We keep spare helicopter power units ready for exchange at our repair base.
We need a gas turbine engine with its reduction gearbox, delivered on a hand-pushed trolley. We need 24 a year.

1. Power: at least 650 kW at the output shaft, on kerosene, at 1,900 to 2,100 rpm.
2. The driven rotor must be able to stand still while the engine starts and idles.
3. The output leaves at the end opposite the air intake. Our hub has a 30° involute spline, module 2.5, 22 teeth, and a 24 mm pilot. It weighs up to 60 kg and has no bearing of its own.
4. The front mounting points are one M12 thread on each side, level with the shaft, on faces 300 mm apart. From these threads to the tip of the output shaft is 3,214 mm.
5. Fuel: no more than 350 kg/h at full power.
6. Starting: from 28 V through a plug rated at 175 A.
7. A 12.5 mm probe must not get into the intake. The engine must run in icing air.
8. A fire barrier must part the fuel pump and fuel control from the hot casings.
9. If the load is lost, the engine must shut itself down before the output passes 120% of rated speed.
10. Compressor blades must be open to inspection without drawing the rotor. Igniters and filters must change from outside.
11. Size on the trolley: within 3,900 mm long, 1,100 mm wide and 1,000 mm high. Dry mass with trolley: up to 400 kg.
12. The trolley holds the shaft 650 mm above the floor, to suit our exchange dock. It must roll and steer by hand and stay upright on a 5° slope in any direction. The engine is never run on it.

---

**What the numbers ask for**

I aim at 750 kW, so that a worn engine still gives 650. At 2,008 rpm that is 750,000 / 210 = 3,570 N m at the hub, and this torque sizes the rear half of the machine. The front half follows from the air. I take 5.5 kg/s at a pressure ratio of 8.3. At 85% efficiency the compression costs about 283 kJ/kg, or 1.56 MW. Fuel at 290 kg/h brings 3.46 MW and heats the gas to about 840 °C.

**Letting the rotor stand still**

A single-shaft engine would need a clutch to start a standing helicopter rotor, and that clutch would slip at hundreds of kilowatts. I use two rotors with only gas between them. Two turbine wheels drive the compressor at 26,300 rpm. A third, free wheel turns at 19,500 rpm and drives the gearbox.

For the compressor I weigh one radial wheel against axial stages. The radial wheel needs a tip speed near 577 m/s, which at this speed makes it 420 mm across. Ten axial discs run at 286 m/s on a 104 mm tip radius, and rim stress goes with the square of speed, so theirs is a quarter. They win, though they are ten castings and not one. Such a compressor stalls in front at part speed, so the inlet row and the first three stator rows pivot: 96 vanes, turned by four rings and one fuel-powered actuator.

The discs are 17-4PH, investment cast with their blades, splined on a 34CrNiMo6 shaft and centred by pressed rabbets. The casing is split along the shaft, so its upper half lifts off for inspection. A labyrinth piston on the tenth disc takes most of the rotor's thrust; I estimate that 2 kN of 12 kN is left for the ball bearing.

**Fire and hot metal**

Sixteen nozzles share the fuel at 18 kg/h each and spray into an annular liner. The combustor casing is cast 310 stainless with a 2.5 mm wall. At 7.3 bar its hoop stress is 0.73 × 133 / 2.5 = 39 MPa.

Liner, turbine discs and blades are nickel alloy 625. The blades sit in fir-tree slots, so they can be cast singly and replaced. The second stage is the hardest worked. A plain blade from 86 to 120 mm radius would pull 8,440 × 2,754² × 0.103 × 0.034 = 224 MPa at its root. Thinning it from 3.5 to 1.5 mm takes off a quarter and leaves about 168 MPa. That is a lot for 625 in this gas, and I come back to it in the check.

**Getting the gas out past the shaft**

The shaft must leave at the rear, so the exhaust cannot. One elbow to the side would push the engine sideways with about 5.5 × 127 × sin 33° = 380 N. Two legs cancel this, and the shaft passes between them inside a 152 mm torque tube. Each leg is two pressed 1.5 mm stainless shells, welded along the middle. The legs set the width.

**Ten to one, in line**

From 19,500 to about 2,000 rpm I need a ratio near 9.7. Two stages, 36:76 and 20:92 at module 2, give 9.71. Both have a centre distance of 112 mm, so the output comes back on the engine's axis.

With one layshaft the last pinion would carry 38.8 kN on a 54 mm face. By the Lewis formula that is about 1,100 MPa at the tooth root, too much even for hardened teeth. Four layshafts bring it to 9.7 kN and 280 MPa. Flank pressure then governs: 475 × √(9,700 / (54 × 40) × 5.6 / 4.6) = 1,110 MPa, against about 1,500 for hardened flanks. Uneven and dynamic load are still to be worked in. The central gears have 36 and 92 teeth, both divisible by four, so four like layshafts mesh at 90°. To share the load, each has a 27 mm waist 183 mm long. It twists by 0.17 mm at the pinion's pitch circle, so a tooth error of 0.02 mm shifts only about an eighth of the load.

The gears are 20MnCr5, hobbed and case-hardened; pinion and layshaft flanks are wire-cut true to the ground journals.

The hub stands well behind the gearbox and brings no bearing. A tapered A356 housing, 1,085 mm long, carries two bearings at its nose. The output shaft is 66 mm outside and 44 mm inside. Over its 1.21 m span the bare shaft first whirls near 6,500 rpm. I estimate that the overhung hub brings this down to about 4,200 rpm, still twice the running speed, but only in a rigid housing. The taper's 7 mm wall gives about 0.14 mm per kN at the nose, so 60 kg there would swing near 3,300 rpm, and shaft and housing together near 2,600. That is too close to 2,100 rpm, as case and mounts give too: the taper needs a thicker wall or ribs, sized on the whole system. The shaft's weakest section is the root of the end spline, 48.75 mm across: 16 × 3,570,000 / (π × 48.75³) = 157 MPa. The hub's 60 kg adds only about 75 N m of bending.

**Making 24 a year**

No part earns a die-casting tool. The intake duct, front frame and accessory case are sand cast in A356. Gear case, cover and taper are cast on foam patterns, which suits their ribs and cored rooms. Steel and nickel castings use wax, worthwhile for the 3,168 turbine blades and 2,304 vanes a year. Sheet parts are laser-cut, folded, rolled, pressed or spun. Bearings, seals, starter, pumps, fuel control, governor, cooler, wheels and fasteners are bought.

**A trolley that carries and steers**

Two welded trusses hold the gearbox at four pads, and two leaning legs hold the front mounts. They meet a frame of box section on one axle. A plywood prop with a swivel castor is strapped under the taper. Four castors would need a second full frame under the long housing; one castor steers as well.

I put 145 kg of engine at about x = 850 mm from the intake face, 120 kg of gearbox at 2,150 and 45 kg of trolley at 1,300. The centre of mass is then about 260 mm behind the axle. The castor takes about 45 kg of its 120, and each wheel about 133 of its 200.

**Order of assembly**

I start from the diffuser frame with thrust bearing and firewall, enter the compressor rotor, then add the front frame and the casing halves with their vanes. Accessories and intake follow, then liner, nozzles and turbines. The exhaust comes on with its power turbine already in it. The finished gearbox is bolted to the torque tube, then come mount, trolley and the clips and couplings of the lines, and last the prop.

**Check against the brief**

1. Power: 750 kW is a cycle estimate, to be tested. Speed is met at 2,008 rpm.
2. Free rotor: no part joins the two shafts, so it can stand. The engine has no brake, so the helicopter's must hold it against the gas at idle. The gearbox oil pumps then stand too, and idling on the electric priming pump alone is to be tested.
3. Output end: place, spline and pilot are met as given. Carrying the 60 kg hub at speed is not, until the taper is stiffened.
4. Mounts and reach: met, 300 mm and 3,214 mm.
5. Fuel: 290 kg/h estimated, to be tested.
6. Starting: about 150 A while cranking. The first surge, near 400 A, is over twice the plug's rating, so a starting resistor must limit it, and this must be tried on the plug. By the cube of speed, 3 kW turns the compressor at only ∛(3 / 1,560) = 12% of full speed. Whether it then lights and runs up isn't shown; the starter must be sized on the cranking torque.
7. Intake: the screen's 8 mm square holes stop the probe. Icing is missed in part: warm air heats the front frame's ring and four struts, but not the duct's mouth, the starter fairing or the screen. All three need hot air too, in double skins and in hollow bars less than 12.5 mm apart, still to be worked out.
8. Fire barrier: the wall stands between the pump and control and the hot casings, but its rubber grommets leave gaps round the lines, so its hold against flame is to be tested. Fuel hoses still run behind the firewall to the manifold, governor, oil cooler and drain, and oil hoses beside them. Steel unions and clamped fire glands must replace the grommets, fire-sleeved steel braid these hoses, and a steel extinguisher pipe the aluminium one, which would melt out of the wall.
9. Overspeed: a pick-up on the power shaft itself opens the fuel cock's circuit at 110%. The cock shuts without current. The overshoot is to be tested. Turbine and gears store about 50 kJ, so 750 kW takes them on to 120% in (1.2² − 1.1²) × 50 / 750 = 0.015 s, too soon for the cock: missed. The trip must sense acceleration and also vent the compressor's air overboard. Even from rated speed that leaves only (1.2² − 1) × 50 / 750 = 0.029 s for sensor and valves, so the timing is still to be worked out and proved.
10. Inspection: met, once the vane rings, the crank, the extinguisher pipe and the lines over the casing are off. Igniters and filters unscrew from outside.
11. Size: met at 3,510 × 986 × 908 mm. Mass is estimated at 310 kg and may come out near 350; both are under 400, to be weighed.
12. Trolley: height met at 650 mm. It rolls on two wheels and steers by the castor; the push that this takes is to be tested. Stability is met on the estimated centre of mass, which allows about 20° each way, as long as the straps keep the prop from turning round the taper; that is to be tested. Bolts into lugs cast under the taper must hold it instead.

The main weakness is turbine life. Alloy 625 creeps under these stresses at gas temperature, so I would not release blades and discs for service hours in it. The blades need cast alloy 713LC and the discs forged Waspaloy, both proved by creep tests. The feed stubs stand over the fuel nozzles and are brazed to the manifold, so changing a nozzle means unbrazing its stub; unions must replace these joints. The oil tank holds 5.3 litres gross, which the 30 l/min gearbox pump turns over in 11 seconds. That is too short for the oil to shed its air, so the tank must grow. The trolley has no brake and needs chocks. Both main wheels must get parking brakes for the 5° slope.

**Not yet fit to fly**

None of these changes is in the model below yet. Turbine alloys, taper, oil tank, starting, trip, fire barrier and intake heating hold up release for flight; prop bolts and brakes, delivery.

design.py (build123d, millimetres) builds the pieces and their assembly, and ends with product, the parts list, where each made piece names the folder of its shop programs. Part 1 of 9:

FILE: design.py
"""Free-turbine turboshaft of 750 kW with a four-layshaft reduction gearbox, on its trolley.

Pieces on the shaft line are built along X from the front face of their module. Sections are
lists of (x, radius), with a third number where the corner is rounded. A clock angle runs
about +X from the top (0) over the near side (90).
"""

from functools import cache
from math import acos, asin, atan, atan2, cos, degrees, hypot, pi, radians, sin, tan
from typing import NamedTuple

from build123d import *



# ---- Stations: the front face of each module
AXIS_Z = 650
X_FRAME = 245
X_COMPRESSOR = 340
X_DIFFUSER = 630
X_COMBUSTOR = 840
X_TURBINE = 995
X_EXHAUST = 1143
X_GEARBOX = 1742
X_TAPER = 2220
X_NOSE = 3305
X_SHAFT_END = 3510

# ---- Fits and standard parts
SPIGOT, SEALED_SPIGOT = 2, 8  # length of the casing spigots, and of those with an O-ring
PLAY = 0.05  # on the radius of a spigot, or the flank of a spline
SHEET_PLAY = 0.25  # on the radius, in spun sheet and raw tube
CAST_EDGE = 0.5  # half the thinnest edge that a steel casting fills
PRESS, CUP_PRESS = 0.02, 0.05  # interference on the diameter: gears; seal cases and drawn cups
SMALL_GRIP, LARGE_GRIP = 0.008, 0.012  # bearing journals, k5
SEAT_GRIP = 0.02  # bearing seats, N7
PILOT_GRIP = 0.03  # on the diameter of the pilots that centre the rotors' discs
LEAD_IN, SHAFT_FILLET, HUB_FILLET, CAST_FILLET = 0.5, 2, 0.8, 2
GASKET = 0.5
DOWEL_D, DOWEL_LENGTH, CASE_DOWEL = 5, 12, (8, 20)
# Circlips, DIN 471 and 472: groove, thickness, width
CIRCLIPS = {12: (11.5, 1, 1.8), 25: (23.9, 1.2, 3), 45: (42.5, 1.75, 4.7), 52: (55, 2, 4.7)}
# O-rings: bore, cord
STARTER_RING, PUMP_RING, VALVE_RING, GALLERY_RING = (70, 2), (26, 2), (12, 1.5), (5, 1.5)
TUBE_RING, TRANSFER_RING, PAD_RING, NOSE_RING = (136, 2), (6, 1), (38, 2), (96, 2)
SHIELD_RING = (103, 3)
GLAND_DEPTH, GLAND_WIDTH = 0.8, 1.35  # of an O-ring's groove, in cords
GLAND_X = 4.5  # from the flange to the middle of the groove in a spigot
CLEAR = {4: 4.5, 5: 5.5, 6: 6.6, 8: 9, 10: 11, 12: 13.5}
PITCH = {4: 0.7, 5: 0.8, 6: 1, 8: 1.25, 10: 1.5, 12: 1.75, 16: 2}
HEX_FLATS = {4: 7, 5: 8, 6: 10, 8: 13, 10: 16, 12: 18, 16: 24, 20: 27}
HEX_HEAD = {5: 3.5, 6: 4, 8: 5.3, 10: 6.4, 12: 7.5}
NUT_HEIGHT = {4: 3.2, 5: 4.7, 6: 5.2, 8: 6.8, 10: 8.4, 16: 14.8, 20: 6}
# Ports to ISO 9974-1: each stud seals on the flat, machined face, by a captive ring, or by a metal edge where it is hot
PORT, PORT_PITCH, PORT_DEPTH = 12, 1.5, 9
WIDE_PORT, WIDE_PITCH, WIDE_DEPTH = 27, 2, 12
SUCTION_BORE, SUCTION_HOSE, SUCTION_HEIGHT, SUCTION_REACH = 19, 26, 26, 40  # 1.8 m/s at 30 l/min
TEE_HEIGHT, TEE_BRANCH = 34, (22, 16)  # the branch's reach and height
FLARE_LENGTH, FLARE_DROP, NUT_NIPPLE = 3, 2.25, 8.5  # the 37 degree cone of a pipe union, and the nipple on it
UNION_HEIGHT, BANJO_HEIGHT, BANJO_SEAT = 20, 13, 16
# Bearings and seals: bore, outside, width
FRONT_ROLLER = (25, 52, 15)
THRUST_BALL = (35, 72, 17)
TURBINE_ROLLER = (45, 75, 16)
POWER_ROLLER = (40, 68, 15)
LAY_FRONT_ROLLER = (25, 52, 15)
LAY_REAR_ROLLER = (25, 62, 24)
OUTPUT_ROLLER = (70, 110, 20)
NOSE_BEARING = (65, 100, 18)
DRIVE_BALL = (12, 28, 8)
DRIVE_NOSE_BALL = (10, 26, 8)
TOWER_NEEDLE = (12, 16, 10)
FRONT_SEAL, SEAL_RUNNER = (30, 52, 8), (25, 30, 12.5)
MIDDLE_SEAL = (44, 60, 8)
TURBINE_SEAL = (52, 75, 8)
POWER_SEAL = (46, 68, 8)
FRONT_SHIM, TURBINE_SHIM, POWER_SHIM = (42, 52, 2), (60, 75, 2), (55, 68, 2)  # DIN 988
TOWER_SHIM, OUTPUT_WASHER = (10, 16, 0.5), (56, 72, 3)  # DIN 988
OUTPUT_SEAL = (62, 85, 8)
RING_NUTS = {30: (45, 9, 1.5), 35: (52, 9, 1.5), 55: (75, 14, 2), 65: (85, 14, 2)}  # outside, width, pitch
RING_NUT_FACES = {30: 38, 35: 44, 55: 67, 65: 75}
SPLINE_ANGLE = 25  # flanks of the inner splines, the steepest that the hobs cut
# Involute splines: module, teeth
DISC_SPLINE = (1.5, 24)
SHAFT_SPLINE = (1.5, 20)
GEAR_SPLINE = (2.5, 26)
END_SPLINE = (2.5, 22)

# ---- Intake
GUARD_R, GUARD_LENGTH, GUARD_RIM, GUARD_SHEET = 180, 150, 15, 1.5
GUARD_CLOCK, GUARD_CORNER, GUARD_HOLE_R, SCREEN_INSET, SCREEN_ANGLE = 84, 5, 139, 6, 89.5
SCREEN_SHEET, SCREEN_HOLE, SCREEN_PITCH, SCREEN_ROWS, SCREEN_COLUMNS = 1, 8, 9, 13, 29
BAR_WIDTH = 16
GUARD_BOLTS = (148, 6, 30)  # bolt circles: radius, number, first clock angle
FRAME_BOLTS = (126.5, 12, 15)
FRAME_FLANGE_R = 133
DUCT_BORE_R, DUCT_SPIGOT_R = 112, 120
WARM_GALLERY, DUCT_LIP_R = 7, 113.5  # the duct's lip closes a ring of anti-icing air in the front frame
FAIRING_R, FAIRING_SHEET, FAIRING_LENGTH, FAIRING_LAP, FAIRING_NOSE = 54, 1.5, 235, 12, 36  # behind the screen
FAIRING_SCREWS = (45, 135, 225, 315)
HUB_NOSE, STARTER_BOLTS = -10, (45.5, 4, 0)  # the hub stands ahead of the frame, so that tools reach the fairing screws
LEAD_X, LEAD_CLOCKS = 205, (183, 211)  # where the starter leads cross the duct
LEAD_D, LEAD_HOLE, DUCT_LEAD_R, DUCT_WALL = 11, 14, 120.5, 7.5

# ---- Front frame and accessory drive
FRAME_LENGTH = X_COMPRESSOR - X_FRAME
MOUNT_X, MOUNT_Y = 51, 150
ANTI_ICE_X, ANTI_ICE_R, ANTI_ICE_CLOCK = 38, 126, 30
FRONT_OIL, INLET_SENSOR = (58, 130, 0), (24, 126, 69)  # x, radius, clock
FRONT_BEARING_X, HUB_BORE_R = 76, 37
FRONT_SEAL_X = FRONT_BEARING_X + FRONT_ROLLER[2] + FRONT_SHIM[2]
OILWAY_D, JET_D, RACE_R = 5, 1, 27
TOWER_X, TOWER_DROP = 40, 192
PAD_TOP, PAD_BOTTOM = 131, 139
PAD_XS, PAD_HALF, PAD_DRAIN_X = (-28, 32), 80, 20  # from the tower shaft
PAD_BOLTS, PAD_DOWELS = [(x, y) for x in (-18, 20) for y in (-71, 71)], [(0, -71), (0, 71)]
BEVEL_MODULE, BEVEL_PINION, BEVEL_WHEEL, BEVEL_FACE = 1.5, 20, 30, 8
PINION_BACK, WHEEL_BACK = 31, 25  # from the apex
DRIVE_D, DRIVE_FLAT, DRIVE_SEAT = 12, 5, 6
TOWER_D, TOWER_FLAT = 10, 4  # above the shoulder of the tower shaft
PUMP_MODULE, PUMP_PINION, PUMP_WHEEL = 1.5, 18, 50
PUMP_Y = PUMP_MODULE * (PUMP_PINION + PUMP_WHEEL) / 2
DRIVE_CASE_FRONT, DRIVE_CASE_REAR, DRIVE_COVER = -35, 45, 10
DRIVE_ROOM_R, DRIVE_WALL, DRIVE_FLANGE_R, DRIVE_BOLT_R, DRIVE_NOSE_X = 42, 6, 57, 51.5, -19
DRIVE_COVER_BOLTS = [(side * (PUMP_Y + DRIVE_BOLT_R), 0) for side in (-1, 1)]
DRIVE_COVER_BOLTS += [(y, side * DRIVE_BOLT_R) for y in (-PUMP_Y, 0, PUMP_Y) for side in (-1, 1)]
DRIVE_COVER_DOWELS = [(side * PUMP_Y / 2, side * DRIVE_BOLT_R) for side in (-1, 1)]
PUMP_SPIGOT, PUMP_GEAR_X, PUMP_GEAR_FACE, PUMP_GEAR_HUB = 30, -28, 10, 14
ACCESSORY_BOLTS = (37, 4, 45)
FILTER_Y, FILTER_Z = -62, 18
TERMINAL_YS, TERMINAL_Z = (8, 56), -22
LUG_TURNS, LUG_PALM, LUG_LENGTH, LUG_BARREL = ((0, 140), (20, 160)), 2.5, 34, 12  # on each stud: to the starter, to the battery

# ---- Compressor
CASING_LENGTH = X_DIFFUSER - X_COMPRESSOR
TIP_R, TIP_GAP, CASING_R = 104, 0.4, 111
BORE_R = TIP_R + TIP_GAP
CASING_SPIGOT_R = 108
CASING_BOLTS, CASING_FLANGE_R = (121, 16, 11.25), 128
SPLIT_BOLT_XS, SPLIT_BOLT_Y, SPLIT_FLANGE = range(136, 280, 20), 118, 5
ROTOR_XS = (34, 62, 90, 118, 142, 166, 190, 214, 238, 262)
DISC_FACES = (*(x - 7 for x in ROTOR_XS), 281)
HUB_RS = (44, 51, 58, 64, 69.5, 74, 77.5, 81, 83.5, 85.5, 86.5)
BLADE_COUNTS = (32, 34, 36, 38, 40, 42, 44, 46, 48, 50)
BLADE_ROOT, BLADE_TIP = (12, 1.6), (17, 1.3)  # chord, thickness
DISC_WEB, DISC_HUB_R, REAR_PILOT = 5, 24, (48, 6)  # the last is the shaft's collar in the tenth disc
ROTOR_COLLAR, COLLAR_X = (31, 42, 7), 23  # bore, outside, width
# Balance piston: a labyrinth on the tenth disc, and a vent that holds the room behind it at 2.5 bar.
# It leaks 1% of the air, and leaves 2 kN of the rotor's 12 kN to the thrust bearing
PISTON_R, PISTON_GAP, PISTON_LENGTH, PISTON_WALL, BALANCE_VENT = 83, 0.3, 13, 3.2, 12
STATOR_XS = {stage: ROTOR_XS[stage - 1] + 12 for stage in range(4, 11)}
STATOR_VANES, STATOR_WIDTH, STATOR_R = 40, 10, 108
STATOR_SEAT_R = CASING_R - 0.4
# Variable vanes
VANE_XS, VANES = (20, 48, 76, 104), 24
VANE_CLOCKS = [(k + 0.5) * 360 / VANES - 90 for k in range(VANES)]
BAND_R, TRACK_R, BUSH_SEAT_R = 114, 109, 113.7
LEVER_R, LEVER_LENGTH, LEVER_THICK = 115.2, 14, 2
SPINDLE_D, SPINDLE_FLATS, SPINDLE_THREAD, BUSH_D = 6, 4.5, 4, 8
RING_WIDTH, RING_R, RING_LUG, RING_SCREW_R = 10, 114.5, 9, 121.5
CRANK_CLOCK, CRANK_R, CRANK_D, CRANK_SWING = 60, 158, 10, 18
FINGERS, FINGER_D = (27, 24, 21, 18), 10
CRANK_ARM, CRANK_ARM_X, CRANK_ARM_THICK = 36, 8, 8
CRANK_BLOCK_XS, CRANK_BLOCK_WIDTH, CRANK_PAD_R, CRANK_SCREW_Y = (-20, 146), 12, 122, 15
CRANK_PAD, PIVOT_D = (16, 42), 8
LINK_LENGTH, ROD_OUT, ACTUATOR_LENGTH = 115, 28, 130
STROKE = round(2 * CRANK_ARM * sin(radians(CRANK_SWING / 2)))
ACTUATOR_SCREW_ZS = (-154, -174)

# ---- Diffuser, firewall and combustor
DIFFUSER_LENGTH = X_COMBUSTOR - X_DIFFUSER
COMBUSTOR_LENGTH = X_TURBINE - X_COMBUSTOR
THRUST_X, SUMP_X, SUMP_END, SUMP_R, SUMP_FLANGE = 50, 70, 370, 49, 10
SUMP_BOLTS, KEEPER_BOLTS, KEEPER = (56, 6, 30), (43.5, 4, 45), 2
TURBINE_SEAL_X = SUMP_END - TURBINE_SEAL[2]
TURBINE_BEARING_X = TURBINE_SEAL_X - TURBINE_SHIM[2] - TURBINE_ROLLER[2]
VENT_CLOCK, SCAVENGE_CLOCK, FEED_CLOCK = 0, 180, 300
SUMP_GALLERY_R, JET_TUBE_D, JET_TUBE_R, TURBINE_JET_X = 44, 4, 26, 332
BLEED_X, BLEED_CLOCK, BLEED_SCREW_XS, BOSS_R = 34, 60, (-20, 20), 122
OIL_X, AIR_X, AIR_CLOCKS = 44, 80, (28, 104, 136)
WALL_X, WALL_SHEET, WALL_BOLTS = 150, 1.5, (139, 8, 22.5)
WALL_R, WALL_TOP, WALL_BOTTOM, WALL_CORNER = 225, 243, -330, 110
RIM_X, RIM_BAR = -3, (25, 3)
HOOD_R, HOOD_DEPTH, HOOD_FOOT, HOOD_BAR = 205, 40, -165, (15, 4)
SHIELD_TOP, SHIELD_FOOT, SHIELD_HALF = (-58, -180), (-20, -322), 152
SPRAY_Y, SPRAY_Z, SPRAY_D, SPRAY_LENGTH, SPRAY_THREAD, SPRAY_PITCH = 55, 170, 24, 326, 20, 1.5
WALL_PORTS = {"oil": (-172, -64), "scavenge": (-154, -100)}
WALL_GLANDS = {"servo out": (-104, -132), "servo return": (-46, -161), "anti-ice": (-80, 147), "exciter": (-24, 165),
               "near igniter": (-168, 78), "far igniter": (168, 78), "fuel": (20, -166), "suction": (81, -147), "trip": (128, -142)}
NOZZLES, NOZZLE_X, NOZZLE_SEAT_R, NOZZLE_TIP_R, NOZZLE_WASHER = 16, 192, 138.5, 93, 1
NOZZLE_CLOCKS = [(k + 0.5) * 360 / NOZZLES for k in range(NOZZLES)]
MANIFOLD_X, MANIFOLD_R, MANIFOLD_D, MANIFOLD_GAP, STUB_D = 207, 153, 8, 12, 4
INLET_CLOCK, GAP_CLOCK, MANIFOLD_CLIP_CLOCKS = 232, -9, (NOZZLE_CLOCKS[4], NOZZLE_CLOCKS[-5])
COMBUSTOR_BORE_R, COMBUSTOR_R, COMBUSTOR_FLANGE_R, COMBUSTOR_BOLTS = 133, 135.5, 147, (141, 16, 11.25)
LINER_OUTER_R, LINER_INNER_R, LINER_SHEET = 118, 66, 1.2
LINER_FRONT, DOME_X, LINER_END, INNER_LINER_END = -30, -10, 139, 129
DOME_SHEET, DOME_DEPTH, DOME_BEND, SWIRLER_D, SWIRLER_VANES = 2, 12, 4, 26, 8
LINER_HOLES = ((22, 7, 32), (82, 12, 16), (112, 14, 16))  # x, diameter, number
FILM_XS, FILM_D, FILM_HOLES = (8, 36, 66, 97), 2.5, 64  # rows of small holes lay cool air along the walls
IGNITER_X, IGNITER_CLOCKS, COMBUSTOR_BOSS_R = 55, (70, 290), 143
COOLING_CLOCK, COOLING_XS, COOLING_BOSS_R = 44, (868, 1081), 152

# ---- Turbines and exhaust
TURBINE_LENGTH = X_EXHAUST - X_TURBINE
TURBINE_BORE_R, TURBINE_R, TURBINE_FLANGE_R, TURBINE_JOINT = 143, 148, 155, 27
TURBINE_BOLTS = (149, 24, 7.5)
NOZZLE_PIN_XS = (13, 53, 116)
PROBE_X, PROBE_CLOCKS = 90, (20, 140, 220, 340)
OVAL_X, OVAL_LENGTH, OVAL_WIDTH, OVAL_CLOCK = 86, 94, 52, 96
# Wheels: blade middle, rim radius, tip radius, blades, hub front, hub rear
WHEELS = {1: (29, 88, 112, 48, 19, 49), 2: (69, 86, 120, 44, 49, 79), 3: (134, 84, 135, 40, 121, 139)}
RIM_WIDTHS, PLATFORM, RIM_DEPTH, BLADE_PLATE, RIVET_D, RIVETS = {1: 14, 2: 14, 3: 18}, 2, 19, 1, 3, 3
PLATFORM_GAP, PLATE_SLIT = 0.1, 1
# Half of a fir-tree slot: half width, depth under the disc's edge
FIR_TREE = [(2, -1), (2, 1), (3.2, 2.2), (3.2, 3), (1.5, 4), (1.5, 4.8), (2.5, 5.8), (2.5, 6.6), (1.2, 8)]
WHEEL_HUB_R, PILOT_D, POWER_PILOT_D, PILOT_LENGTH = 39, 36, 30, 3
LABYRINTH_XS, LABYRINTH_GROOVE = {1: (43, 45.5), 2: (51, 53.5), 3: ()}, 1.5
SHROUDS = {1: (18, 40), 2: (58, 80), 3: (121, TURBINE_LENGTH - SPIGOT)}
WHEEL_BOLTS, POWER_WHEEL_BOLTS = (31, 6, 0), (28, 6, 0)
TIE_D, TIE_THREAD, TIE_END = 16, 26, 17
CLAMP_EAR_R = 165
EXHAUST_RING, EXHAUST_SHEET, ROOT_GAP = 18, 1.5, 0.18
# Exhaust leg: x, y of the section's middle, its yaw, half width and half height
LEG_SECTIONS = ((EXHAUST_RING, 0, 0, 141, 141), (62, 22, 8, 142, 138), (155, 135, 24, 132, 132),
                (292, 283, 33, 117, 129), (432, 392, 33, 115, 128))
LEG_DROOP = 2.5
TUBE_R, TUBE_WALL, TUBE_LAP = 76.2, 2, 6  # between the exhaust legs
TUBE_BOLTS, TUBE_FLANGE_R, TUBE_FLANGE, TUBE_SPIGOT_R = (86, 8, 22.5), 95, 10, 70
LINING_R, LINING_SHEET, LINING_LAP, LINING_SLIDE, LINING_GAP = 51, 1, 4, 18, 2
# Sealing air enters the torque tube from beneath, and leaves behind the power wheel
SEAL_AIR_CLOCK, AIR_SADDLE_X, AIR_SADDLE_CLOCK, PURGE_HOLES, PURGE_D = 235, 350, 180, (70, 6, 0), 2.5
CARTRIDGE_R, CARTRIDGE_FLANGE_R, CARTRIDGE_BOLTS = 47, 68, (60, 6, 30)
CARTRIDGE_X, CARTRIDGE_SEAT, CARTRIDGE_END, CARTRIDGE_BORE = 6, 12, 167, 62
POWER_BEARING_X = CARTRIDGE_X + POWER_SEAL[2] + POWER_SHIM[2]
RETAINER, RETAINER_BOLTS, GALLERY_R, TRANSFER_D, TUBE_SOCKET = 5, (41.5, 4, 45), 41.5, 6, 8
NUT_END, NECK_END, COUPLING_END, NECK_D = 12, 25.5, 52, 25.5  # a shaft's end beyond its thrust bearing
END_FLOAT, TRANSFER_SOCKET, SPACER_D = 1.5, 12, 46  # the float at each end of extension shaft and transfer tube
PICK_UP_X, PHONIC_RS, PHONIC_FLANGE, PHONIC_WINDOWS = 213, (27, 29.5), 2.5, 8
JUNCTION_X, JUNCTION_Z, JUNCTION_SCREWS = 207, 88, ((19, -27), (19, 27))
SHELF, SHELF_Z, SHELF_BOLT_XS = 3, -162, (56, 120)
RELIEF_VALVE, DRAIN_VALVE, TRANSMITTER, TRIP_BOX = (62, -108), (122, -66), (163, -108), (250, -48)
SHELF_SCREWS = [DRAIN_VALVE, TRANSMITTER, *((TRIP_BOX[0] + x, TRIP_BOX[1]) for x in (-24, 24))]

# ---- Rigid pipes: diameter and corners, by station, y and height from the shaft
PIPE_WALL, PIPE_BEND, COOLING_D = 1, 2, 12  # the bends' radius in diameters
PORT_FACE_Y, SERVO_FACE_Y, NIPPLE, NIPPLE_SEAT = -122, -150, 12, 6
PUMP_SEAT, SERVO_SEAT, WALL_SEAT = PORT_FACE_Y - NIPPLE_SEAT, SERVO_FACE_Y - NIPPLE_SEAT, X_DIFFUSER + WALL_X + 14
PIPES = {
    "delivery": (8, [(380, PUMP_SEAT, -195), (380, -160, -195), (436, -160, -195), (436, -160, -146), (436, PUMP_SEAT, -146)]),
    "spill": (8, [(402, PUMP_SEAT, -217), (402, -160, -217), (550, -160, -217), (550, PUMP_SEAT, -217)]),
    "opening": (6, [(374, SERVO_SEAT, -92), (374, -180, -92), (426, -180, -92), (474, -180, -156), (474, PUMP_SEAT, -156)]),
    "closing": (6, [(374, SERVO_SEAT, -146), (374, -180, -146), (412, -180, -146), (412, PUMP_SEAT, -146)]),
    "oil": (8, [(WALL_SEAT, *WALL_PORTS["oil"]), (926, *WALL_PORTS["oil"]), (958, -122, -128), (1004, RELIEF_VALVE[1], SHELF_Z + BANJO_HEIGHT),
                (X_TURBINE + RELIEF_VALVE[0] - BANJO_SEAT, RELIEF_VALVE[1], SHELF_Z + BANJO_HEIGHT)]),
    "scavenge": (8, [(WALL_SEAT, *WALL_PORTS["scavenge"]), (872, *WALL_PORTS["scavenge"]), (950, -92, -152), (1020, DRAIN_VALVE[1], -182),
                     (X_TURBINE + DRAIN_VALVE[0] - 20 - NIPPLE_SEAT, DRAIN_VALVE[1], -182)]),
    "breather": (12, [(X_DIFFUSER + OIL_X - BANJO_SEAT, 0, BOSS_R + BANJO_HEIGHT), (545, 0, BOSS_R + BANJO_HEIGHT), (525, -45, 140)]),
}

# ---- Clips of hoses and looms, on brackets under flange bolts
BRACKET_SHEET, BRACKET_WIDTH, BRACKET_HEIGHT, BRACKET_ARM, CLIP_X, CLIP_REACH, CLIP_BAND = 2, 12, 24, 18, 12, 12, 2
# Flanges: the face under the bolt heads, the way in which it looks, the bolts' radius
CLIP_FLANGES = {"casing": (X_DIFFUSER - 6, -1, CASING_BOLTS[0]), "combustor": (X_COMBUSTOR + 6, 1, COMBUSTOR_BOLTS[0]),
                "turbine": (X_TURBINE - 6, -1, TURBINE_BOLTS[0])}
# Line and flange: clock of the bolt, diameter of the line, and whether its loop lies at a higher (1) or lower clock
LINE_CLIPS = {("anti-ice", "casing"): (11.25, 7, 1), ("exciter", "combustor"): (11.25, 7, -1), ("anti-ice", "combustor"): (33.75, 7, -1),
              ("servo out", "combustor"): (146.25, 9, -1), ("servo return", "combustor"): (168.75, 9, -1), ("fuel", "combustor"): (191.25, 10, -1),
              ("servo out", "turbine"): (157.5, 9, 1), ("servo return", "turbine"): (172.5, 9, 1), ("suction", "turbine"): (202.5, 12, 1)}
CLIP_SIZES = sorted({d for _, d, _ in LINE_CLIPS.values()})

# ---- Reduction gearbox
CASE_LENGTH, TAPER_LENGTH = X_TAPER - X_GEARBOX, X_NOSE - X_TAPER
BARREL_Z, BARREL_R, CROWN_R, ROOT_R, NOSE_R, CASE_WALL = 35, 191, 174, 148, 82, 8
CASE_HALF, CASE_HEIGHT, CASE_MIDDLE_Z = 205, 392, -70  # the square part of the flange
CASE_FLANGE, COVER, SNOUT, MOUTH_R, ROOT_SPIGOT_R = 22, 12, 182, BARREL_R - 15, 112
SUMP_LENGTH, SUMP_CORNER = 368, 36
SUMP_SECTIONS = ((0, 190, 176, -258), (SUMP_LENGTH / 2, 177, 168, -254), (SUMP_LENGTH, 160, 156, -250))  # x, half widths above and below, floor
MOUNT_PAD_ZS, MOUNT_BOLT_Y, MOUNT_BOLT_SPAN, MOUNT_PAD = (64, -206), 193, 84, 10
RIB_ZS, RIB_THICK, RIB_EDGE = [z + way * MOUNT_BOLT_SPAN / 2 for z in MOUNT_PAD_ZS for way in (1, -1)], (14, 10), 3
# A rib behind each mount bolt: height, end, half width of the case there, flares below and above, radius of its blend
BARREL_RIBS = ((RIB_ZS[0], 450, 130, (41, 15), 2), (RIB_ZS[1], 350, 170, (41, 41), 3))
SUMP_RIBS = ((RIB_ZS[2], 245, 158, (41, 41), 5), (RIB_ZS[3], 150, 130, (14, 41), 3))
COVER_BOLTS = [(186 * sin(radians(a)), BARREL_Z + 186 * cos(radians(a))) for a in (-50, -25, 0, 25, 50)]
COVER_BOLTS += [(y, z) for y in (-182, 182) for z in (-35, -108)] + [(y, -252) for y in (-90, 0, 90)]
CASE_DOWELS = [(-186, -70), (186, -70)]
SIDE_COVER_X, SIDE_COVER_Z, SIDE_COVER_Y, SIDE_COVER_R = 384, 22, 171, 47
TOP_COVER_X, TOP_COVER_Z, EYE_X, EYE_Z = 265, 215, 173, 220
SIDE_COVER, SIDE_WINDOW, TOP_COVER, TOP_PAD, TOP_WINDOW = 5, 56, 4, (116, 72), (60, 36)
TOP_COVER_BOLTS = [(x, y) for x in (-36, 36) for y in (-24, 24)]
GEAR_MODULE, INPUT_PINION, LAY_WHEEL, LAY_PINION, OUTPUT_WHEEL = 2, 36, 76, 20, 92
REDUCTION = LAY_WHEEL / INPUT_PINION * OUTPUT_WHEEL / LAY_PINION
LAY_R, LAY_CLOCKS = GEAR_MODULE * (INPUT_PINION + LAY_WHEEL) / 2, (45, 135, 225, 315)
COVER_BEARING_X, FIRST_MESH, SECOND_MESH, BULKHEAD_X, ACCESSORY_X = -7, (14, 38), (238, 292), 304, -20
COVER_BOSS_X, COVER_PORT_X, PAD_D, PAD_BORE = COVER_BEARING_X + POWER_ROLLER[2], -COVER - 4, 86, 42
PICK_UP_GAP, SENSOR_HEIGHT = 1, 28
# Keepers of the outer rings: bore and outside radius, thickness, screws, their size
COVER_KEEPER, BULKHEAD_KEEPER = (31, 89, 2, (66, 4, 45), 5), (51, 85, 3, (68, 4, 45), 6)
SPRAY_TUBE_D, SPRAY_TUBE_R, SPRAY_BAR_R, NOSE_TUBE_D, NOSE_TUBE_R = 10, 47, 114, 6, 60
COVER_DRAIN, DRAIN_FALL = (-47, 10), 6  # height of its mouth and diameter; degrees
ROOT_DRAIN = (-133, 8)  # height from the middle of the taper's root, diameter
LEAD_CLIP_XS, LEAD_CLIP_Y, LEAD_CLIP_Z, PRIMER_LEAD = (300, 180), 178, -100, 7
LEAD_LOOPS = {"motor": (-CLIP_REACH, PRIMER_LEAD), "nose": (CLIP_REACH, 8), "suction": (25, 12)}  # from the clip's screw, diameter
TAPER_BOLTS, TAPER_WALL, GALLERY_CLOCK, GALLERY_ROOT = (134, 16, 11.25), 7, 108, 113.5
NOSE_BOLTS, NOSE_LENGTH, NOSE_SCREW_X, NOSE_BORE = (58, 8, 22.5), 76, 48, 90
NOSE_SEAT = -SEALED_SPIGOT - 2 * NOSE_BEARING[2]  # the shoulder of both nose bearings
PRIMER_X, PRIMER_Z = 408, -155
CONTROL_Z, OIL_FILTER_Y, OIL_FILTER_Z = 172, -44, 165

# ---- Mount trusses and oil tank: x, and height from the shaft
TRUSS_Y, STRUT_D, STRUT_WALL = 160, 38, 2
POST_X = 1248
HEAD_NODE, FOOT_NODE = (POST_X, -273), (POST_X, -498)
UPPER_NODE, LOWER_NODE = (1690, 38), (1678, -252)
# Struts: the two nodes, and the length of the stub at each
STRUTS = {"post": (HEAD_NODE, FOOT_NODE, 60, 50), "upper": (HEAD_NODE, UPPER_NODE, 90, 60),
          "middle": (HEAD_NODE, LOWER_NODE, 100, 105), "lower": (FOOT_NODE, LOWER_NODE, 75, 105)}
TANK_XS, TANK_Z, TANK_WIDTH, TANK_HEIGHT, TANK_SHEET, TANK_END = (1362, 1558), -228, 250, 130, 1.5, 3
TANK_BOLTS = [(y, -308) for y in (-70, 70)]
FILLER_AT, FILLER_LEAN, FILLER_LENGTH, FILLER_D, FILLER_WALL = (1505, 39), 26, 230, 38, 2
BEARER = 4
COOLER_Z, COOLER_R, COOLER_BOLTS = -380, 48, [(y, -380) for y in (-50, 50)]

# ---- Trolley and prop: heights from the floor
LIGHT_WALL, BEAM_WALL, BEAM_CAP, CLEAT, AXLE_PLATE = 2, 3, 3, 5, 6
SLEEVE_D, SLEEVE_WALL, STAND_WASHER = 16, 2.5, (10.5, 20, 2)  # at each bolt through a box section
RAIL, RAIL_Y, RAIL_Z, RAIL_FRONT = 35, 235, 163, 95
WHEEL_R, WHEEL_WIDTH, WHEEL_Y, AXLE_X, AXLE_D, HUB_LENGTH = 140, 66, 316, 1162, 20, 60
AXLE_BEAM, AXLE_BEAM_Z, AXLE_WASHER = (50, 80), 158, (17, 30, 3)
TOP_BEAM, TOP_BEAM_X, TOP_BEAM_Z = 40, 1198, 380
FOOT_BOLT_Z = 178
BRACE, BRACE_X = (25, 40), 615
FRONT_BEAM, FRONT_BEAM_X = (60, 50), 174
LEG, LEG_FOOT, LEG_HEAD = (45, 30), (178, 226), (293, 182, 610)
CLEAT_X = 162
PROP_X, KEEL, KEEL_XS, CRADLE, CRADLE_TOP = 2927, 18, (2688, 3160), 25, 618
CASTOR_R, CASTOR_HEIGHT, CASTOR_TRAIL, PROP_FOOT, PROP_CORNER = 40, 95, 24, (100, 100, 15), 4
CASTOR_SCREWS = [(x, y) for x in (-33, 33) for y in (-23, 23)]
FOOT_SCREWS = [(-12.5, -28), (12.5, 28), (-12.5, 28), (12.5, -28)]
# Strap turns: x at the top of the taper, x where they pass the keel, width
RED_TURNS, BLUE_TURNS = ((2760, 2722, 20), (2784, 2786, 20)), ((3085, 3066, 25), (3183, 3122, 38))
STRAP_THICK, STRAP_DROP = 1.5, 22

UP = (Align.CENTER, Align.CENTER, Align.MIN)
DOWN = (Align.CENTER, Align.CENTER, Align.MAX)
AFT, FORE = 1, -1
NEAR, FAR = -1, 1


# ================================================================ Places
def polar(x, r, clock):
    return Vector(x, -r * sin(radians(clock)), r * cos(radians(clock)))


def radial(x, r, clock):
    """A place whose Z points away from the shaft."""
    return Rot(clock, 0, 0) * Pos(x, 0, r)


def axial(x, y=0, z=0, way=AFT):
    """A place whose Z points along the shaft."""
    return Pos(x, y, z) * Rot(0, 90 * way, 0)


def lateral(x, y, z, side):
    """A place whose Z points to that side."""
    return Pos(x, y, z) * Rot(-90 * side, 0, 0)


def under(x, y, z):
    return Pos(x, y, z) * Rot(180, 0, 0)


def clocks(number, first=0):
    return [first + k * 360 / number for k in range(number)]


def bolt_circle(x, circle, way):
    r, number, first = circle
    return [Rot(a, 0, 0) * axial(x, 0, r, way) for a in clocks(number, first)]


def toward(start, end):
    """The place at a point (x, z) whose Z points at another."""
    return Pos(start[0], 0, start[1]) * Rot(0, degrees(atan2(end[0] - start[0], end[1] - start[1])), 0)


def taper_at(x):
    """Height of the middle and radius of the tapered housing, x from its root."""
    t = x / TAPER_LENGTH
    return BARREL_Z * (1 - t), ROOT_R + (NOSE_R - ROOT_R) * t


def hub_at(x):
    """Radius of the compressor drum."""
    for x0, x1, r0, r1 in zip(DISC_FACES, DISC_FACES[1:], HUB_RS, HUB_RS[1:]):
        if x <= x1:
            return r0 + (r1 - r0) * max(x - x0, 0) / (x1 - x0)


def ring_offset(row):
    """Degrees by which a vane ring stands off its middle when the vanes are closed."""
    half = radians(CRANK_SWING / 2)
    return degrees(atan2(FINGERS[row] * sin(half), CRANK_R - FINGERS[row] * cos(half)))


def lever_offset(row):
    return degrees(asin((RING_R - 2) * tan(radians(ring_offset(row))) / LEVER_LENGTH))


CRANK_EYE = polar(CRANK_ARM_X, CRANK_R, CRANK_CLOCK) + polar(0, CRANK_ARM, 90 - CRANK_SWING / 2)
ACTUATOR_TOP = CRANK_EYE.Z - LINK_LENGTH - ROD_OUT


# ================================================================ Sketches
def outline(points, plane=Plane.XY):
    """A polygon; a third number rounds its corner."""
    with BuildSketch(plane) as sketch:
        Polygon(*[p[:2] for p in points], align=None)
        for u, v, radius in (p for p in points if len(p) == 3):
            fillet(sketch.vertices().sort_by_distance((u, v, 0))[0], radius)
    return sketch.sketch


def across(x):
    """The plane across the shaft at x: its axes are y and z."""
    return Plane.YZ.offset(x)


def stadium(length, width, plane):
    with BuildSketch(plane) as sketch:
        SlotOverall(length, width)
    return sketch.sketch


def box_section(width, height, wall, plane=Plane.XY):
    with BuildSketch(plane) as sketch:
        RectangleRounded(width, height, 1.5 * wall)
        RectangleRounded(width - 2 * wall, height - 2 * wall, 0.5 * wall, mode=Mode.SUBTRACT)
    return sketch.sketch


def flatted(d, flat, plane):
    """A circle with one driving flat toward the plane's y."""
    with BuildSketch(plane) as sketch:
        Circle(d / 2)
        with Locations((0, flat)):
            Rectangle(d, d, align=(Align.CENTER, Align.MIN), mode=Mode.SUBTRACT)
    return sketch.sketch


def flank(module, teeth, root, tip, pressure, thinner):
    """Radius and half tooth angle at the root, and at three points of the involute."""
    pitch = module * teeth / 2
    base = pitch * cos(radians(pressure))

    def half(r):
        roll = acos(min(base / r, 1))
        return (pi * module / 2 - thinner) / (2 * pitch) + tan(radians(pressure)) - radians(pressure) - tan(roll) + roll

    start = max(base, root + 0.25 * module)
    return [(r, half(r)) for r in (root, start, (start + tip) / 2, tip)]


def toothed(points, teeth, plane):
    """All teeth of a wheel from one flank; a tooth stands on the plane's y."""
    def spot(k, index, side):
        r, half = points[index]
        angle = pi / 2 + 2 * pi * k / teeth + side * half
        return r * cos(angle), r * sin(angle)

    edges = []
    for k in range(teeth):
        edges += [Edge.make_line(spot(k, 0, -1), spot(k, 1, -1)),
                  Edge.make_three_point_arc(*(spot(k, i, -1) for i in (1, 2, 3))),
                  Edge.make_line(spot(k, 3, -1), spot(k, 3, 1)),
                  Edge.make_three_point_arc(*(spot(k, i, 1) for i in (3, 2, 1))),
                  Edge.make_line(spot(k, 1, 1), spot(k, 0, 1)),
                  Edge.make_line(spot(k, 0, 1), spot(k + 1, 0, -1))]
    return plane * Face(Wire(edges))


def aerofoil(r, chord, thick, camber, stagger, edge=CAST_EDGE):
    """A blade section of two arcs with blunt edges, r above the shaft."""
    edge = max(thick / 5, edge)
    with BuildSketch(Plane.XY.offset(r).rotated((0, 0, stagger))) as sketch:
        with BuildLine():
            ThreePointArc((chord / 2, edge), (0, camber + thick / 2), (-chord / 2, edge))
            Line((-chord / 2, edge), (-chord / 2, -edge))
            ThreePointArc((-chord / 2, -edge), (0, camber - thick / 2), (chord / 2, -edge))
            Line((chord / 2, -edge), (chord / 2, edge))
        make_face()
    return sketch.sketch


# ================================================================ Turned sections, from front to rear
def steps(start, sizes, lead=LEAD_IN):
    """A shaft from (diameter, end) steps, with a lead-in at each corner that stands out; a negative lead gives a bore."""
    beyond = 0 if lead > 0 else float("inf")
    radii = [beyond, *(d / 2 for d, _ in sizes), beyond]
    ends = [start, *(end for _, end in sizes)]
    section = []
    for before, r, after, x0, x1 in zip(radii, radii[1:], radii[2:], ends, ends[1:]):
        section += [(x0, r - lead), (x0 + abs(lead), r)] if (r - before) / lead > 1 else [(x0, r)]
        section += [(x1 - abs(lead), r), (x1, r - lead)] if (r - after) / lead > 1 else [(x1, r)]
    return section


def filleted(section, radius, *stations):
    """A shaft's section with a radius at the foot of its shoulders at these stations."""
    feet = [min(p for p in section if p[0] == x) for x in stations]
    return [(*p, radius) if p in feet else p for p in section]


def closed(outside, inside=None):
    """The section between an outside and a bore, or the axis."""
    return [*outside, *reversed(inside or [(outside[0][0], 0), (outside[-1][0], 0)])]


def upright(section):
    return [(p[1], p[0], *p[2:]) for p in section]


def folded(face, t):
    """The section of a sheet angle from its outer face: along the top, round the bend, and down."""
    (toe, top), (heel, _, radius), (_, foot) = face
    return closed(face, [(toe, top - t), (heel + t, top - t, radius - t), (heel + t, foot)])


def circlip_groove(d, x, way):
    """Ends and radius of the groove for a circlip that bears on the face at x."""
    root, thick, _ = CIRCLIPS[d]
    return (*sorted((x, x + way * (thick + 0.1))), root / 2)


def nut_relief(d, x, way):
    """Ends and radius of the run-out of the thread for a ring nut that bears on the face at x."""
    pitch = RING_NUTS[d][2]
    return (*sorted((x + way, x + way * (1 - 2 * pitch))), d / 2 - 0.75 * pitch)


def gland(x, bore_r, seal):
    """Ends and radius of the groove for an O-ring round a spigot."""
    half = GLAND_WIDTH * seal[1] / 2
    return x - half, x + half, bore_r - GLAND_DEPTH * seal[1]


# ================================================================ Features of the part being built
def turn(section, mode=Mode.ADD, z=0):
    """Revolves a section about X, or about a line z above it."""
    revolve(outline(section, Plane.XY.offset(z)), Axis((0, 0, z), (1, 0, 0)), mode=mode)


def turn_upright(section, mode=Mode.ADD):
    """Revolves a section of (radius, z) about Z."""
    revolve(outline(section, Plane.XZ), Axis.Z, mode=mode)


def ring(x0, x1, r0, r1, mode=Mode.ADD, z=0):
    turn([(x0, r0), (x1, r0), (x1, r1), (x0, r1)], mode, z)


def stepped(start, steps, mode=Mode.ADD):
    """A shaft or bore along X from (diameter, end) steps."""
    section = [(start, 0)]
    for d, end in steps:
        section += [(section[-1][0], d / 2), (end, d / 2)]
    turn([*section, (steps[-1][1], 0)], mode)


def blend(casting, radius=CAST_FILLET):
    """The radius with which the last feature of a casting runs into its walls."""
    fillet(casting.edges(Select.NEW), radius)


def boss(places, d, height):
    """Round pads whose tops lie on the places."""
    with Locations(*places):
        Cylinder(d / 2, height, align=DOWN)


def drill(places, d, depth):
    with Locations(*places):
        Cylinder(d / 2, depth, align=DOWN, mode=Mode.SUBTRACT)


class Holes(NamedTuple):
    """Like holes that run against the Z of their places; a spot face clears what stands above them."""
    places: list
    d: float
    depth: float
    kind: str = "drill"  # or ream, bore, tap, spot
    pitch: float = 0
    sink: float = 0  # diameter of a countersink

    @property
    def core_depth(self):
        return self.depth + 2 * self.pitch


def taps(places, d, depth, pitch=None):
    return Holes(places, d, depth, "tap", pitch or PITCH[d])


def ports(places, depth=PORT_DEPTH + 3):
    return taps(places, PORT, depth, PORT_PITCH)


def wide_ports(places, depth):
    return taps(places, WIDE_PORT, depth, WIDE_PITCH)


def drilling(start, end, d, angles=(0,)):
    """Slanted holes between two points (x, radius), at these clock angles."""
    return Holes([Rot(a, 0, 0) * toward(start, end) * Rot(180, 0, 0) for a in angles], d, round(hypot(end[0] - start[0], end[1] - start[1]), 1))


def cut_holes(table):
    bores = []
    for holes in table:
        with BuildPart(mode=Mode.PRIVATE) as hole:
            Cylinder(holes.d / 2, holes.depth, align=UP if holes.kind == "spot" else DOWN)
            if holes.kind == "tap":
                Cylinder((holes.d - holes.pitch) / 2, holes.core_depth, align=DOWN)
            if holes.sink:
                Cone(0, holes.sink / 2, holes.sink / 2, align=DOWN)
        bores += [place * hole.solid() for place in holes.places]
    add(bores, mode=Mode.SUBTRACT)


def drill_points(holes):
    """The cones that a drill of 118 degrees leaves, where a jet opens into them."""
    with Locations(*(place * Pos(0, 0, -holes.depth) for place in holes.places)):
        Cone(0, holes.d / 2, 0.3 * holes.d, align=DOWN, mode=Mode.SUBTRACT)


def grooves(table):
    """Grooves round a shaft along X, each from its ends and the radius of its floor."""
    for x0, x1, r in table:
        ring(x0, x1, r, r + 3, Mode.SUBTRACT)


def block(xs, ys, zs, radius=0, mode=Mode.ADD):
    """A box between two values on each axis, with all its edges rounded if a radius is given."""
    low, size = [min(v) for v in (xs, ys, zs)], [abs(v[1] - v[0]) for v in (xs, ys, zs)]
    solid = Solid.make_box(*size, Plane(tuple(low)))
    add(solid.fillet(radius, solid.edges()) if radius else solid, mode=mode)


def hexagon(flats, z0, z1, place=Location(), mode=Mode.ADD):
    with BuildSketch(Plane(place).offset(z0)) as sketch:
        RegularPolygon(flats / 2, 6, major_radius=False)
    extrude(sketch.sketch, z1 - z0, mode=mode)


def journal(bearing):
    """The diameter of a shaft under a bearing's inner ring."""
    return bearing[0] + (LARGE_GRIP if bearing[0] > 18 else SMALL_GRIP)


def housing(bearing):
    """The diameter of the bore round a bearing's outer ring."""
    return bearing[1] - SEAT_GRIP


def spline_tip(size):
    return size[0] * (size[1] + 1)


def spline_bore(size):
    return size[0] * (size[1] - 1)


def spline_socket(size, plane):
    module, teeth = size
    return toothed(flank(module, teeth, spline_bore(size) / 2, module * (teeth + 1.3) / 2, SPLINE_ANGLE, 0), teeth, plane)


def splined_bore(size, x0, x1):
    extrude(spline_socket(size, across(x0)), x1 - x0, dir=(1, 0, 0), mode=Mode.SUBTRACT)


class Teeth(NamedTuple):
    """Involute teeth cut into a blank along X."""
    module: float
    number: int
    x0: float
    x1: float
    pressure: float = SPLINE_ANGLE
    thinner: float = PLAY


def spur(number, x0, x1):
    return Teeth(GEAR_MODULE, number, x0, x1, 20, 0.1)


def spur_tip(teeth):
    return teeth.module * (teeth.number + 2)


def tooth_outline(teeth):
    pitch_r = teeth.module * teeth.number / 2
    tip_r = pitch_r + teeth.module * (1.1 if teeth.pressure == 20 else 0.6)
    return toothed(flank(teeth.module, teeth.number, pitch_r - 1.25 * teeth.module, tip_r, teeth.pressure, teeth.thinner), teeth.number, Plane.XY)


def cut_teeth(teeth):
    with BuildSketch(across(teeth.x0)) as gaps:
        Circle(spur_tip(teeth) / 2 + 1)
        add(tooth_outline(teeth), mode=Mode.SUBTRACT)
    extrude(gaps.sketch, teeth.x1 - teeth.x0, mode=Mode.SUBTRACT)


def blade(r0, r1, chord, thick, camber, staggers):
    """One twisted aerofoil between two radii, with turned ends."""
    with BuildPart() as one:
        loft([aerofoil(r, chord, thick, camber, s) for r, s in zip((r0 - 2, r1 + 1), staggers)], ruled=True)
        ring(-chord, chord, r0, r1, Mode.INTERSECT)
    return one.part


def blade_row(one, x, angles):
    with Locations(*(radial(x, 0, a) for a in angles)):
        add(one)


def bent_tube(points, d, wall, radius):
    with BuildLine() as path:
        FilletPolyline(*points, radius=radius)
    with BuildSketch(Plane(points[0], z_dir=Vector(points[1]) - Vector(points[0]))) as sketch:
        Circle(d / 2)
        Circle(d / 2 - wall, mode=Mode.SUBTRACT)
    sweep(sketch.sketch, path.wire())


# ================================================================ Intake
def guard_pan(hole_r):
    t = GUARD_SHEET
    return [(0, hole_r), (0, GUARD_R, GUARD_CORNER), (GUARD_RIM, GUARD_R), (GUARD_RIM, GUARD_R - t), (t, GUARD_R - t, GUARD_CORNER - t), (t, hole_r)]


def make_guard_lid():
    with BuildPart() as lid:
        turn(guard_pan(0))
    return lid.part


GUARD_HOLES = [Holes(bolt_circle(0, GUARD_BOLTS, FORE), 6.4, GUARD_SHEET, "ream")]  # for clinch nuts M5


def make_guard_back():
    with BuildPart() as back:
        turn(guard_pan(GUARD_HOLE_R))
        cut_holes(GUARD_HOLES)
    return back.part


def rolled_strip(x0, x1, r0, r1, angle):
    """Part of a rolled shell, with its middle at the top."""
    plane = Plane.XY.rotated((90 - angle / 2, 0, 0))
    revolve(outline([(x0, r0), (x1, r0), (x1, r1), (x0, r1)], plane), Axis.X, angle)


def make_guard_screen():
    """A quarter of the screen."""
    r = GUARD_R - GUARD_SHEET
    step = degrees(SCREEN_PITCH / r)
    with BuildPart() as screen:
        rolled_strip(SCREEN_INSET, GUARD_LENGTH - SCREEN_INSET, r - SCREEN_SHEET, r, SCREEN_ANGLE)
        with Locations(*(radial(GUARD_LENGTH / 2, r, (k - SCREEN_COLUMNS // 2) * step) for k in range(SCREEN_COLUMNS))):
            with GridLocations(SCREEN_PITCH, 0, SCREEN_ROWS, 1):
                Box(SCREEN_HOLE, SCREEN_HOLE, 4, mode=Mode.SUBTRACT)
    return screen.part


def make_guard_bar():
    with BuildPart() as bar:
        rolled_strip(GUARD_RIM, GUARD_LENGTH - GUARD_RIM, GUARD_R - GUARD_SHEET, GUARD_R, degrees(BAR_WIDTH / GUARD_R))
    return bar.part


LUG_OUTLINE, LUG_EYE, LUG_EYE_D, LUG_SHEET = [(0, 158), (22, 158, 4), (22, 200, 10), (0, 200, 10)], (11, 188), 8, 3


def make_guard_lug():
    """The eye by which the guard is hung up."""
    with BuildPart() as lug:
        extrude(outline(LUG_OUTLINE, Plane.XZ), LUG_SHEET / 2, both=True)
        drill([lateral(LUG_EYE[0], LUG_SHEET / 2, LUG_EYE[1], FAR)], LUG_EYE_D, LUG_SHEET)
    return lug.part


DUCT_OUTSIDE = [(115, 138), (120, 121.5, 18), (GUARD_LENGTH, 121, 3), (GUARD_LENGTH, 156), (GUARD_LENGTH + 6, 156), (GUARD_LENGTH + 6, 124, 14),
                (X_FRAME - 6, 118, 3), (X_FRAME - 6, FRAME_FLANGE_R), (X_FRAME, FRAME_FLANGE_R), (X_FRAME, DUCT_SPIGOT_R - PLAY),
                (X_FRAME + SPIGOT, DUCT_SPIGOT_R - PLAY), (X_FRAME + SPIGOT, DUCT_LIP_R), (X_FRAME + WARM_GALLERY - PLAY, DUCT_LIP_R)]
DUCT_INSIDE = [(110, 138), (116, 116, 24), (X_FRAME + WARM_GALLERY - PLAY, DUCT_BORE_R)]
DUCT_HOLES = [Holes(bolt_circle(GUARD_LENGTH, GUARD_BOLTS, FORE), CLEAR[5], 6), Holes(bolt_circle(X_FRAME, FRAME_BOLTS, AFT), CLEAR[5], 6),
              Holes([radial(LEAD_X, DUCT_LEAD_R + 1, a) for a in LEAD_CLOCKS], LEAD_HOLE, DUCT_WALL + 3)]


def make_intake_duct():
    with BuildPart() as duct:
        turn(closed(DUCT_OUTSIDE, DUCT_INSIDE))
        cut_holes(DUCT_HOLES)
    return duct.part


FAIRING_HOLES = [Holes([radial(FAIRING_LAP / 2, FAIRING_R, a) for a in FAIRING_SCREWS], CLEAR[4], 3),
                 Holes([radial(LEAD_X - X_FRAME - HUB_NOSE, FAIRING_R, a) for a in LEAD_CLOCKS], LEAD_HOLE, 3)]


def make_starter_fairing():
    r, t, nose = FAIRING_R, FAIRING_SHEET, FAIRING_LAP - FAIRING_LENGTH
    with BuildPart() as fairing:
        turn([(nose, 0), (nose, r, FAIRING_NOSE), (FAIRING_LAP, r), (FAIRING_LAP, r - t), (nose + t, r - t, FAIRING_NOSE - t), (nose + t, 0)])
        cut_holes(FAIRING_HOLES)
    return fairing.part


# ================================================================ Front frame and accessory drive
def skirt(place, d, height):
    """The slope by which a pad runs out into the wall under it."""
    with Locations(place * Pos(0, 0, -1)):
        Cone(d / 2 + 0.7 * height, d / 2 - 0.5, height, align=DOWN)


def strut(x, chord, thick, r0, r1, angles):
    with BuildSketch(*(Plane(radial(x, r0, a)) for a in angles)) as sketch:
        Ellipse(chord / 2, thick / 2)
    extrude(sketch.sketch, r1 - r0)


def crank_screws(x, r):
    return [radial(x, r, CRANK_CLOCK) * Pos(0, y, 0) for y in (-CRANK_SCREW_Y, CRANK_SCREW_Y)]


def anti_ice_screws(height):
    return [radial(ANTI_ICE_X + x, ANTI_ICE_R + height, ANTI_ICE_CLOCK) for x in (-18, 18)]


HUB_END, LAP_R = FRAME_LENGTH + DISC_FACES[0] - 1, FAIRING_R - FAIRING_SHEET - SHEET_PLAY
FRAME_OUTSIDE = [(0, FRAME_FLANGE_R), (10, FRAME_FLANGE_R), (10, 119, 3), (FRAME_LENGTH - 8, 114, 3), (FRAME_LENGTH - 8, FRAME_FLANGE_R),
                 (FRAME_LENGTH, FRAME_FLANGE_R), (FRAME_LENGTH, CASING_SPIGOT_R - PLAY), (FRAME_LENGTH + SPIGOT, CASING_SPIGOT_R - PLAY)]
FRAME_INSIDE = [(0, DUCT_SPIGOT_R), (WARM_GALLERY, DUCT_SPIGOT_R), (WARM_GALLERY, DUCT_BORE_R), (FRAME_LENGTH + SPIGOT, BORE_R)]
LAP_END = HUB_NOSE + FAIRING_LAP
HUB_OUTSIDE = [(HUB_NOSE, LAP_R), (LAP_END, LAP_R), (LAP_END, FAIRING_R), (FRAME_LENGTH, HUB_RS[0]), (HUB_END, HUB_RS[0])]
HUB_INSIDE = [(HUB_NOSE, HUB_BORE_R + 0.7), (HUB_NOSE + 2, HUB_BORE_R), (66, HUB_BORE_R, 3), (72, 23), (FRONT_BEARING_X, 23),
              (FRONT_BEARING_X, housing(FRONT_ROLLER) / 2), (HUB_END - 14, housing(FRONT_ROLLER) / 2), (HUB_END - 10, 28), (HUB_END, 28)]

HUB_GROOVE = circlip_groove(FRONT_SEAL[1], FRONT_SEAL_X + FRONT_SEAL[2], AFT)
FRAME_MOUNTS = [radial(MOUNT_X, MOUNT_Y, a) for a in (90, 270)]
FRAME_PORTS = [radial(*FRONT_OIL), radial(*INLET_SENSOR)]
FRAME_BOSSES = [(FRAME_MOUNTS, 44, 40), (FRAME_PORTS, 24, 20)]  # places, diameter, height
FRAME_PADS = [(radial(ANTI_ICE_X, ANTI_ICE_R, ANTI_ICE_CLOCK), 50, 34), (radial(FRAME_LENGTH + CRANK_BLOCK_XS[0], CRANK_PAD_R, CRANK_CLOCK), *CRANK_PAD)]
TOWER_FOOT = [under(TOWER_X, 0, -PAD_BOTTOM)]
WARM_INLET = Holes([FRAME_PADS[0][0]], 6, 12.5)
FRAME_HOLES = [
    Holes(TOWER_FOOT, TOWER_NEEDLE[1], 106, "bore"),
    Holes(TOWER_FOOT, 23, DRIVE_BALL[2] + 4, "bore"),
    Holes(TOWER_FOOT, housing(DRIVE_BALL), DRIVE_BALL[2], "bore"),
    Holes([under(TOWER_X + PAD_DRAIN_X, 0, -PAD_BOTTOM)], 6, 106),  # oil drain
    Holes([under(TOWER_X + x, y, -PAD_BOTTOM) for x, y in PAD_BOLTS], CLEAR[6], PAD_BOTTOM - PAD_TOP),
    Holes([under(TOWER_X + x, y, -PAD_BOTTOM) for x, y in PAD_DOWELS], DOWEL_D + 0.03, PAD_BOTTOM - PAD_TOP, "ream"),
    ports(FRAME_PORTS[:1], 11.5),
    Holes(FRAME_PORTS[:1], OILWAY_D, 96, "ream"),
    ports(FRAME_PORTS[1:], 20),
    WARM_INLET,
    taps(anti_ice_screws(0), 5, 10),
    taps(FRAME_MOUNTS, 12, 28),
    taps(crank_screws(FRAME_LENGTH + CRANK_BLOCK_XS[0], CRANK_PAD_R), 5, 11.5),
    taps(bolt_circle(0, FRAME_BOLTS, FORE), 5, 12),
    Holes(bolt_circle(FRAME_LENGTH, FRAME_BOLTS, AFT), CLEAR[5], 8),
    taps(bolt_circle(HUB_NOSE, STARTER_BOLTS, FORE), 5, 12),
    taps([radial(HUB_NOSE + FAIRING_LAP / 2, LAP_R, a) for a in FAIRING_SCREWS], 4, 8),
]
# Anti-icing air runs from the valve round the gallery and through the four struts that carry no oil.
# It leaves at their leading edges, and washes over the inlet vanes
WARM_STRUTS = (60, 120, 240, 300)
WARM_PASSAGES = [drilling((WARM_GALLERY, 115.5), (ANTI_ICE_X, 115.5), 4, [ANTI_ICE_CLOCK]),
                 drilling((WARM_GALLERY - 0.5, 115), (51.5, 112.2), 3, WARM_STRUTS), drilling((14, 80), (49.5, 111.9), 2, WARM_STRUTS)]
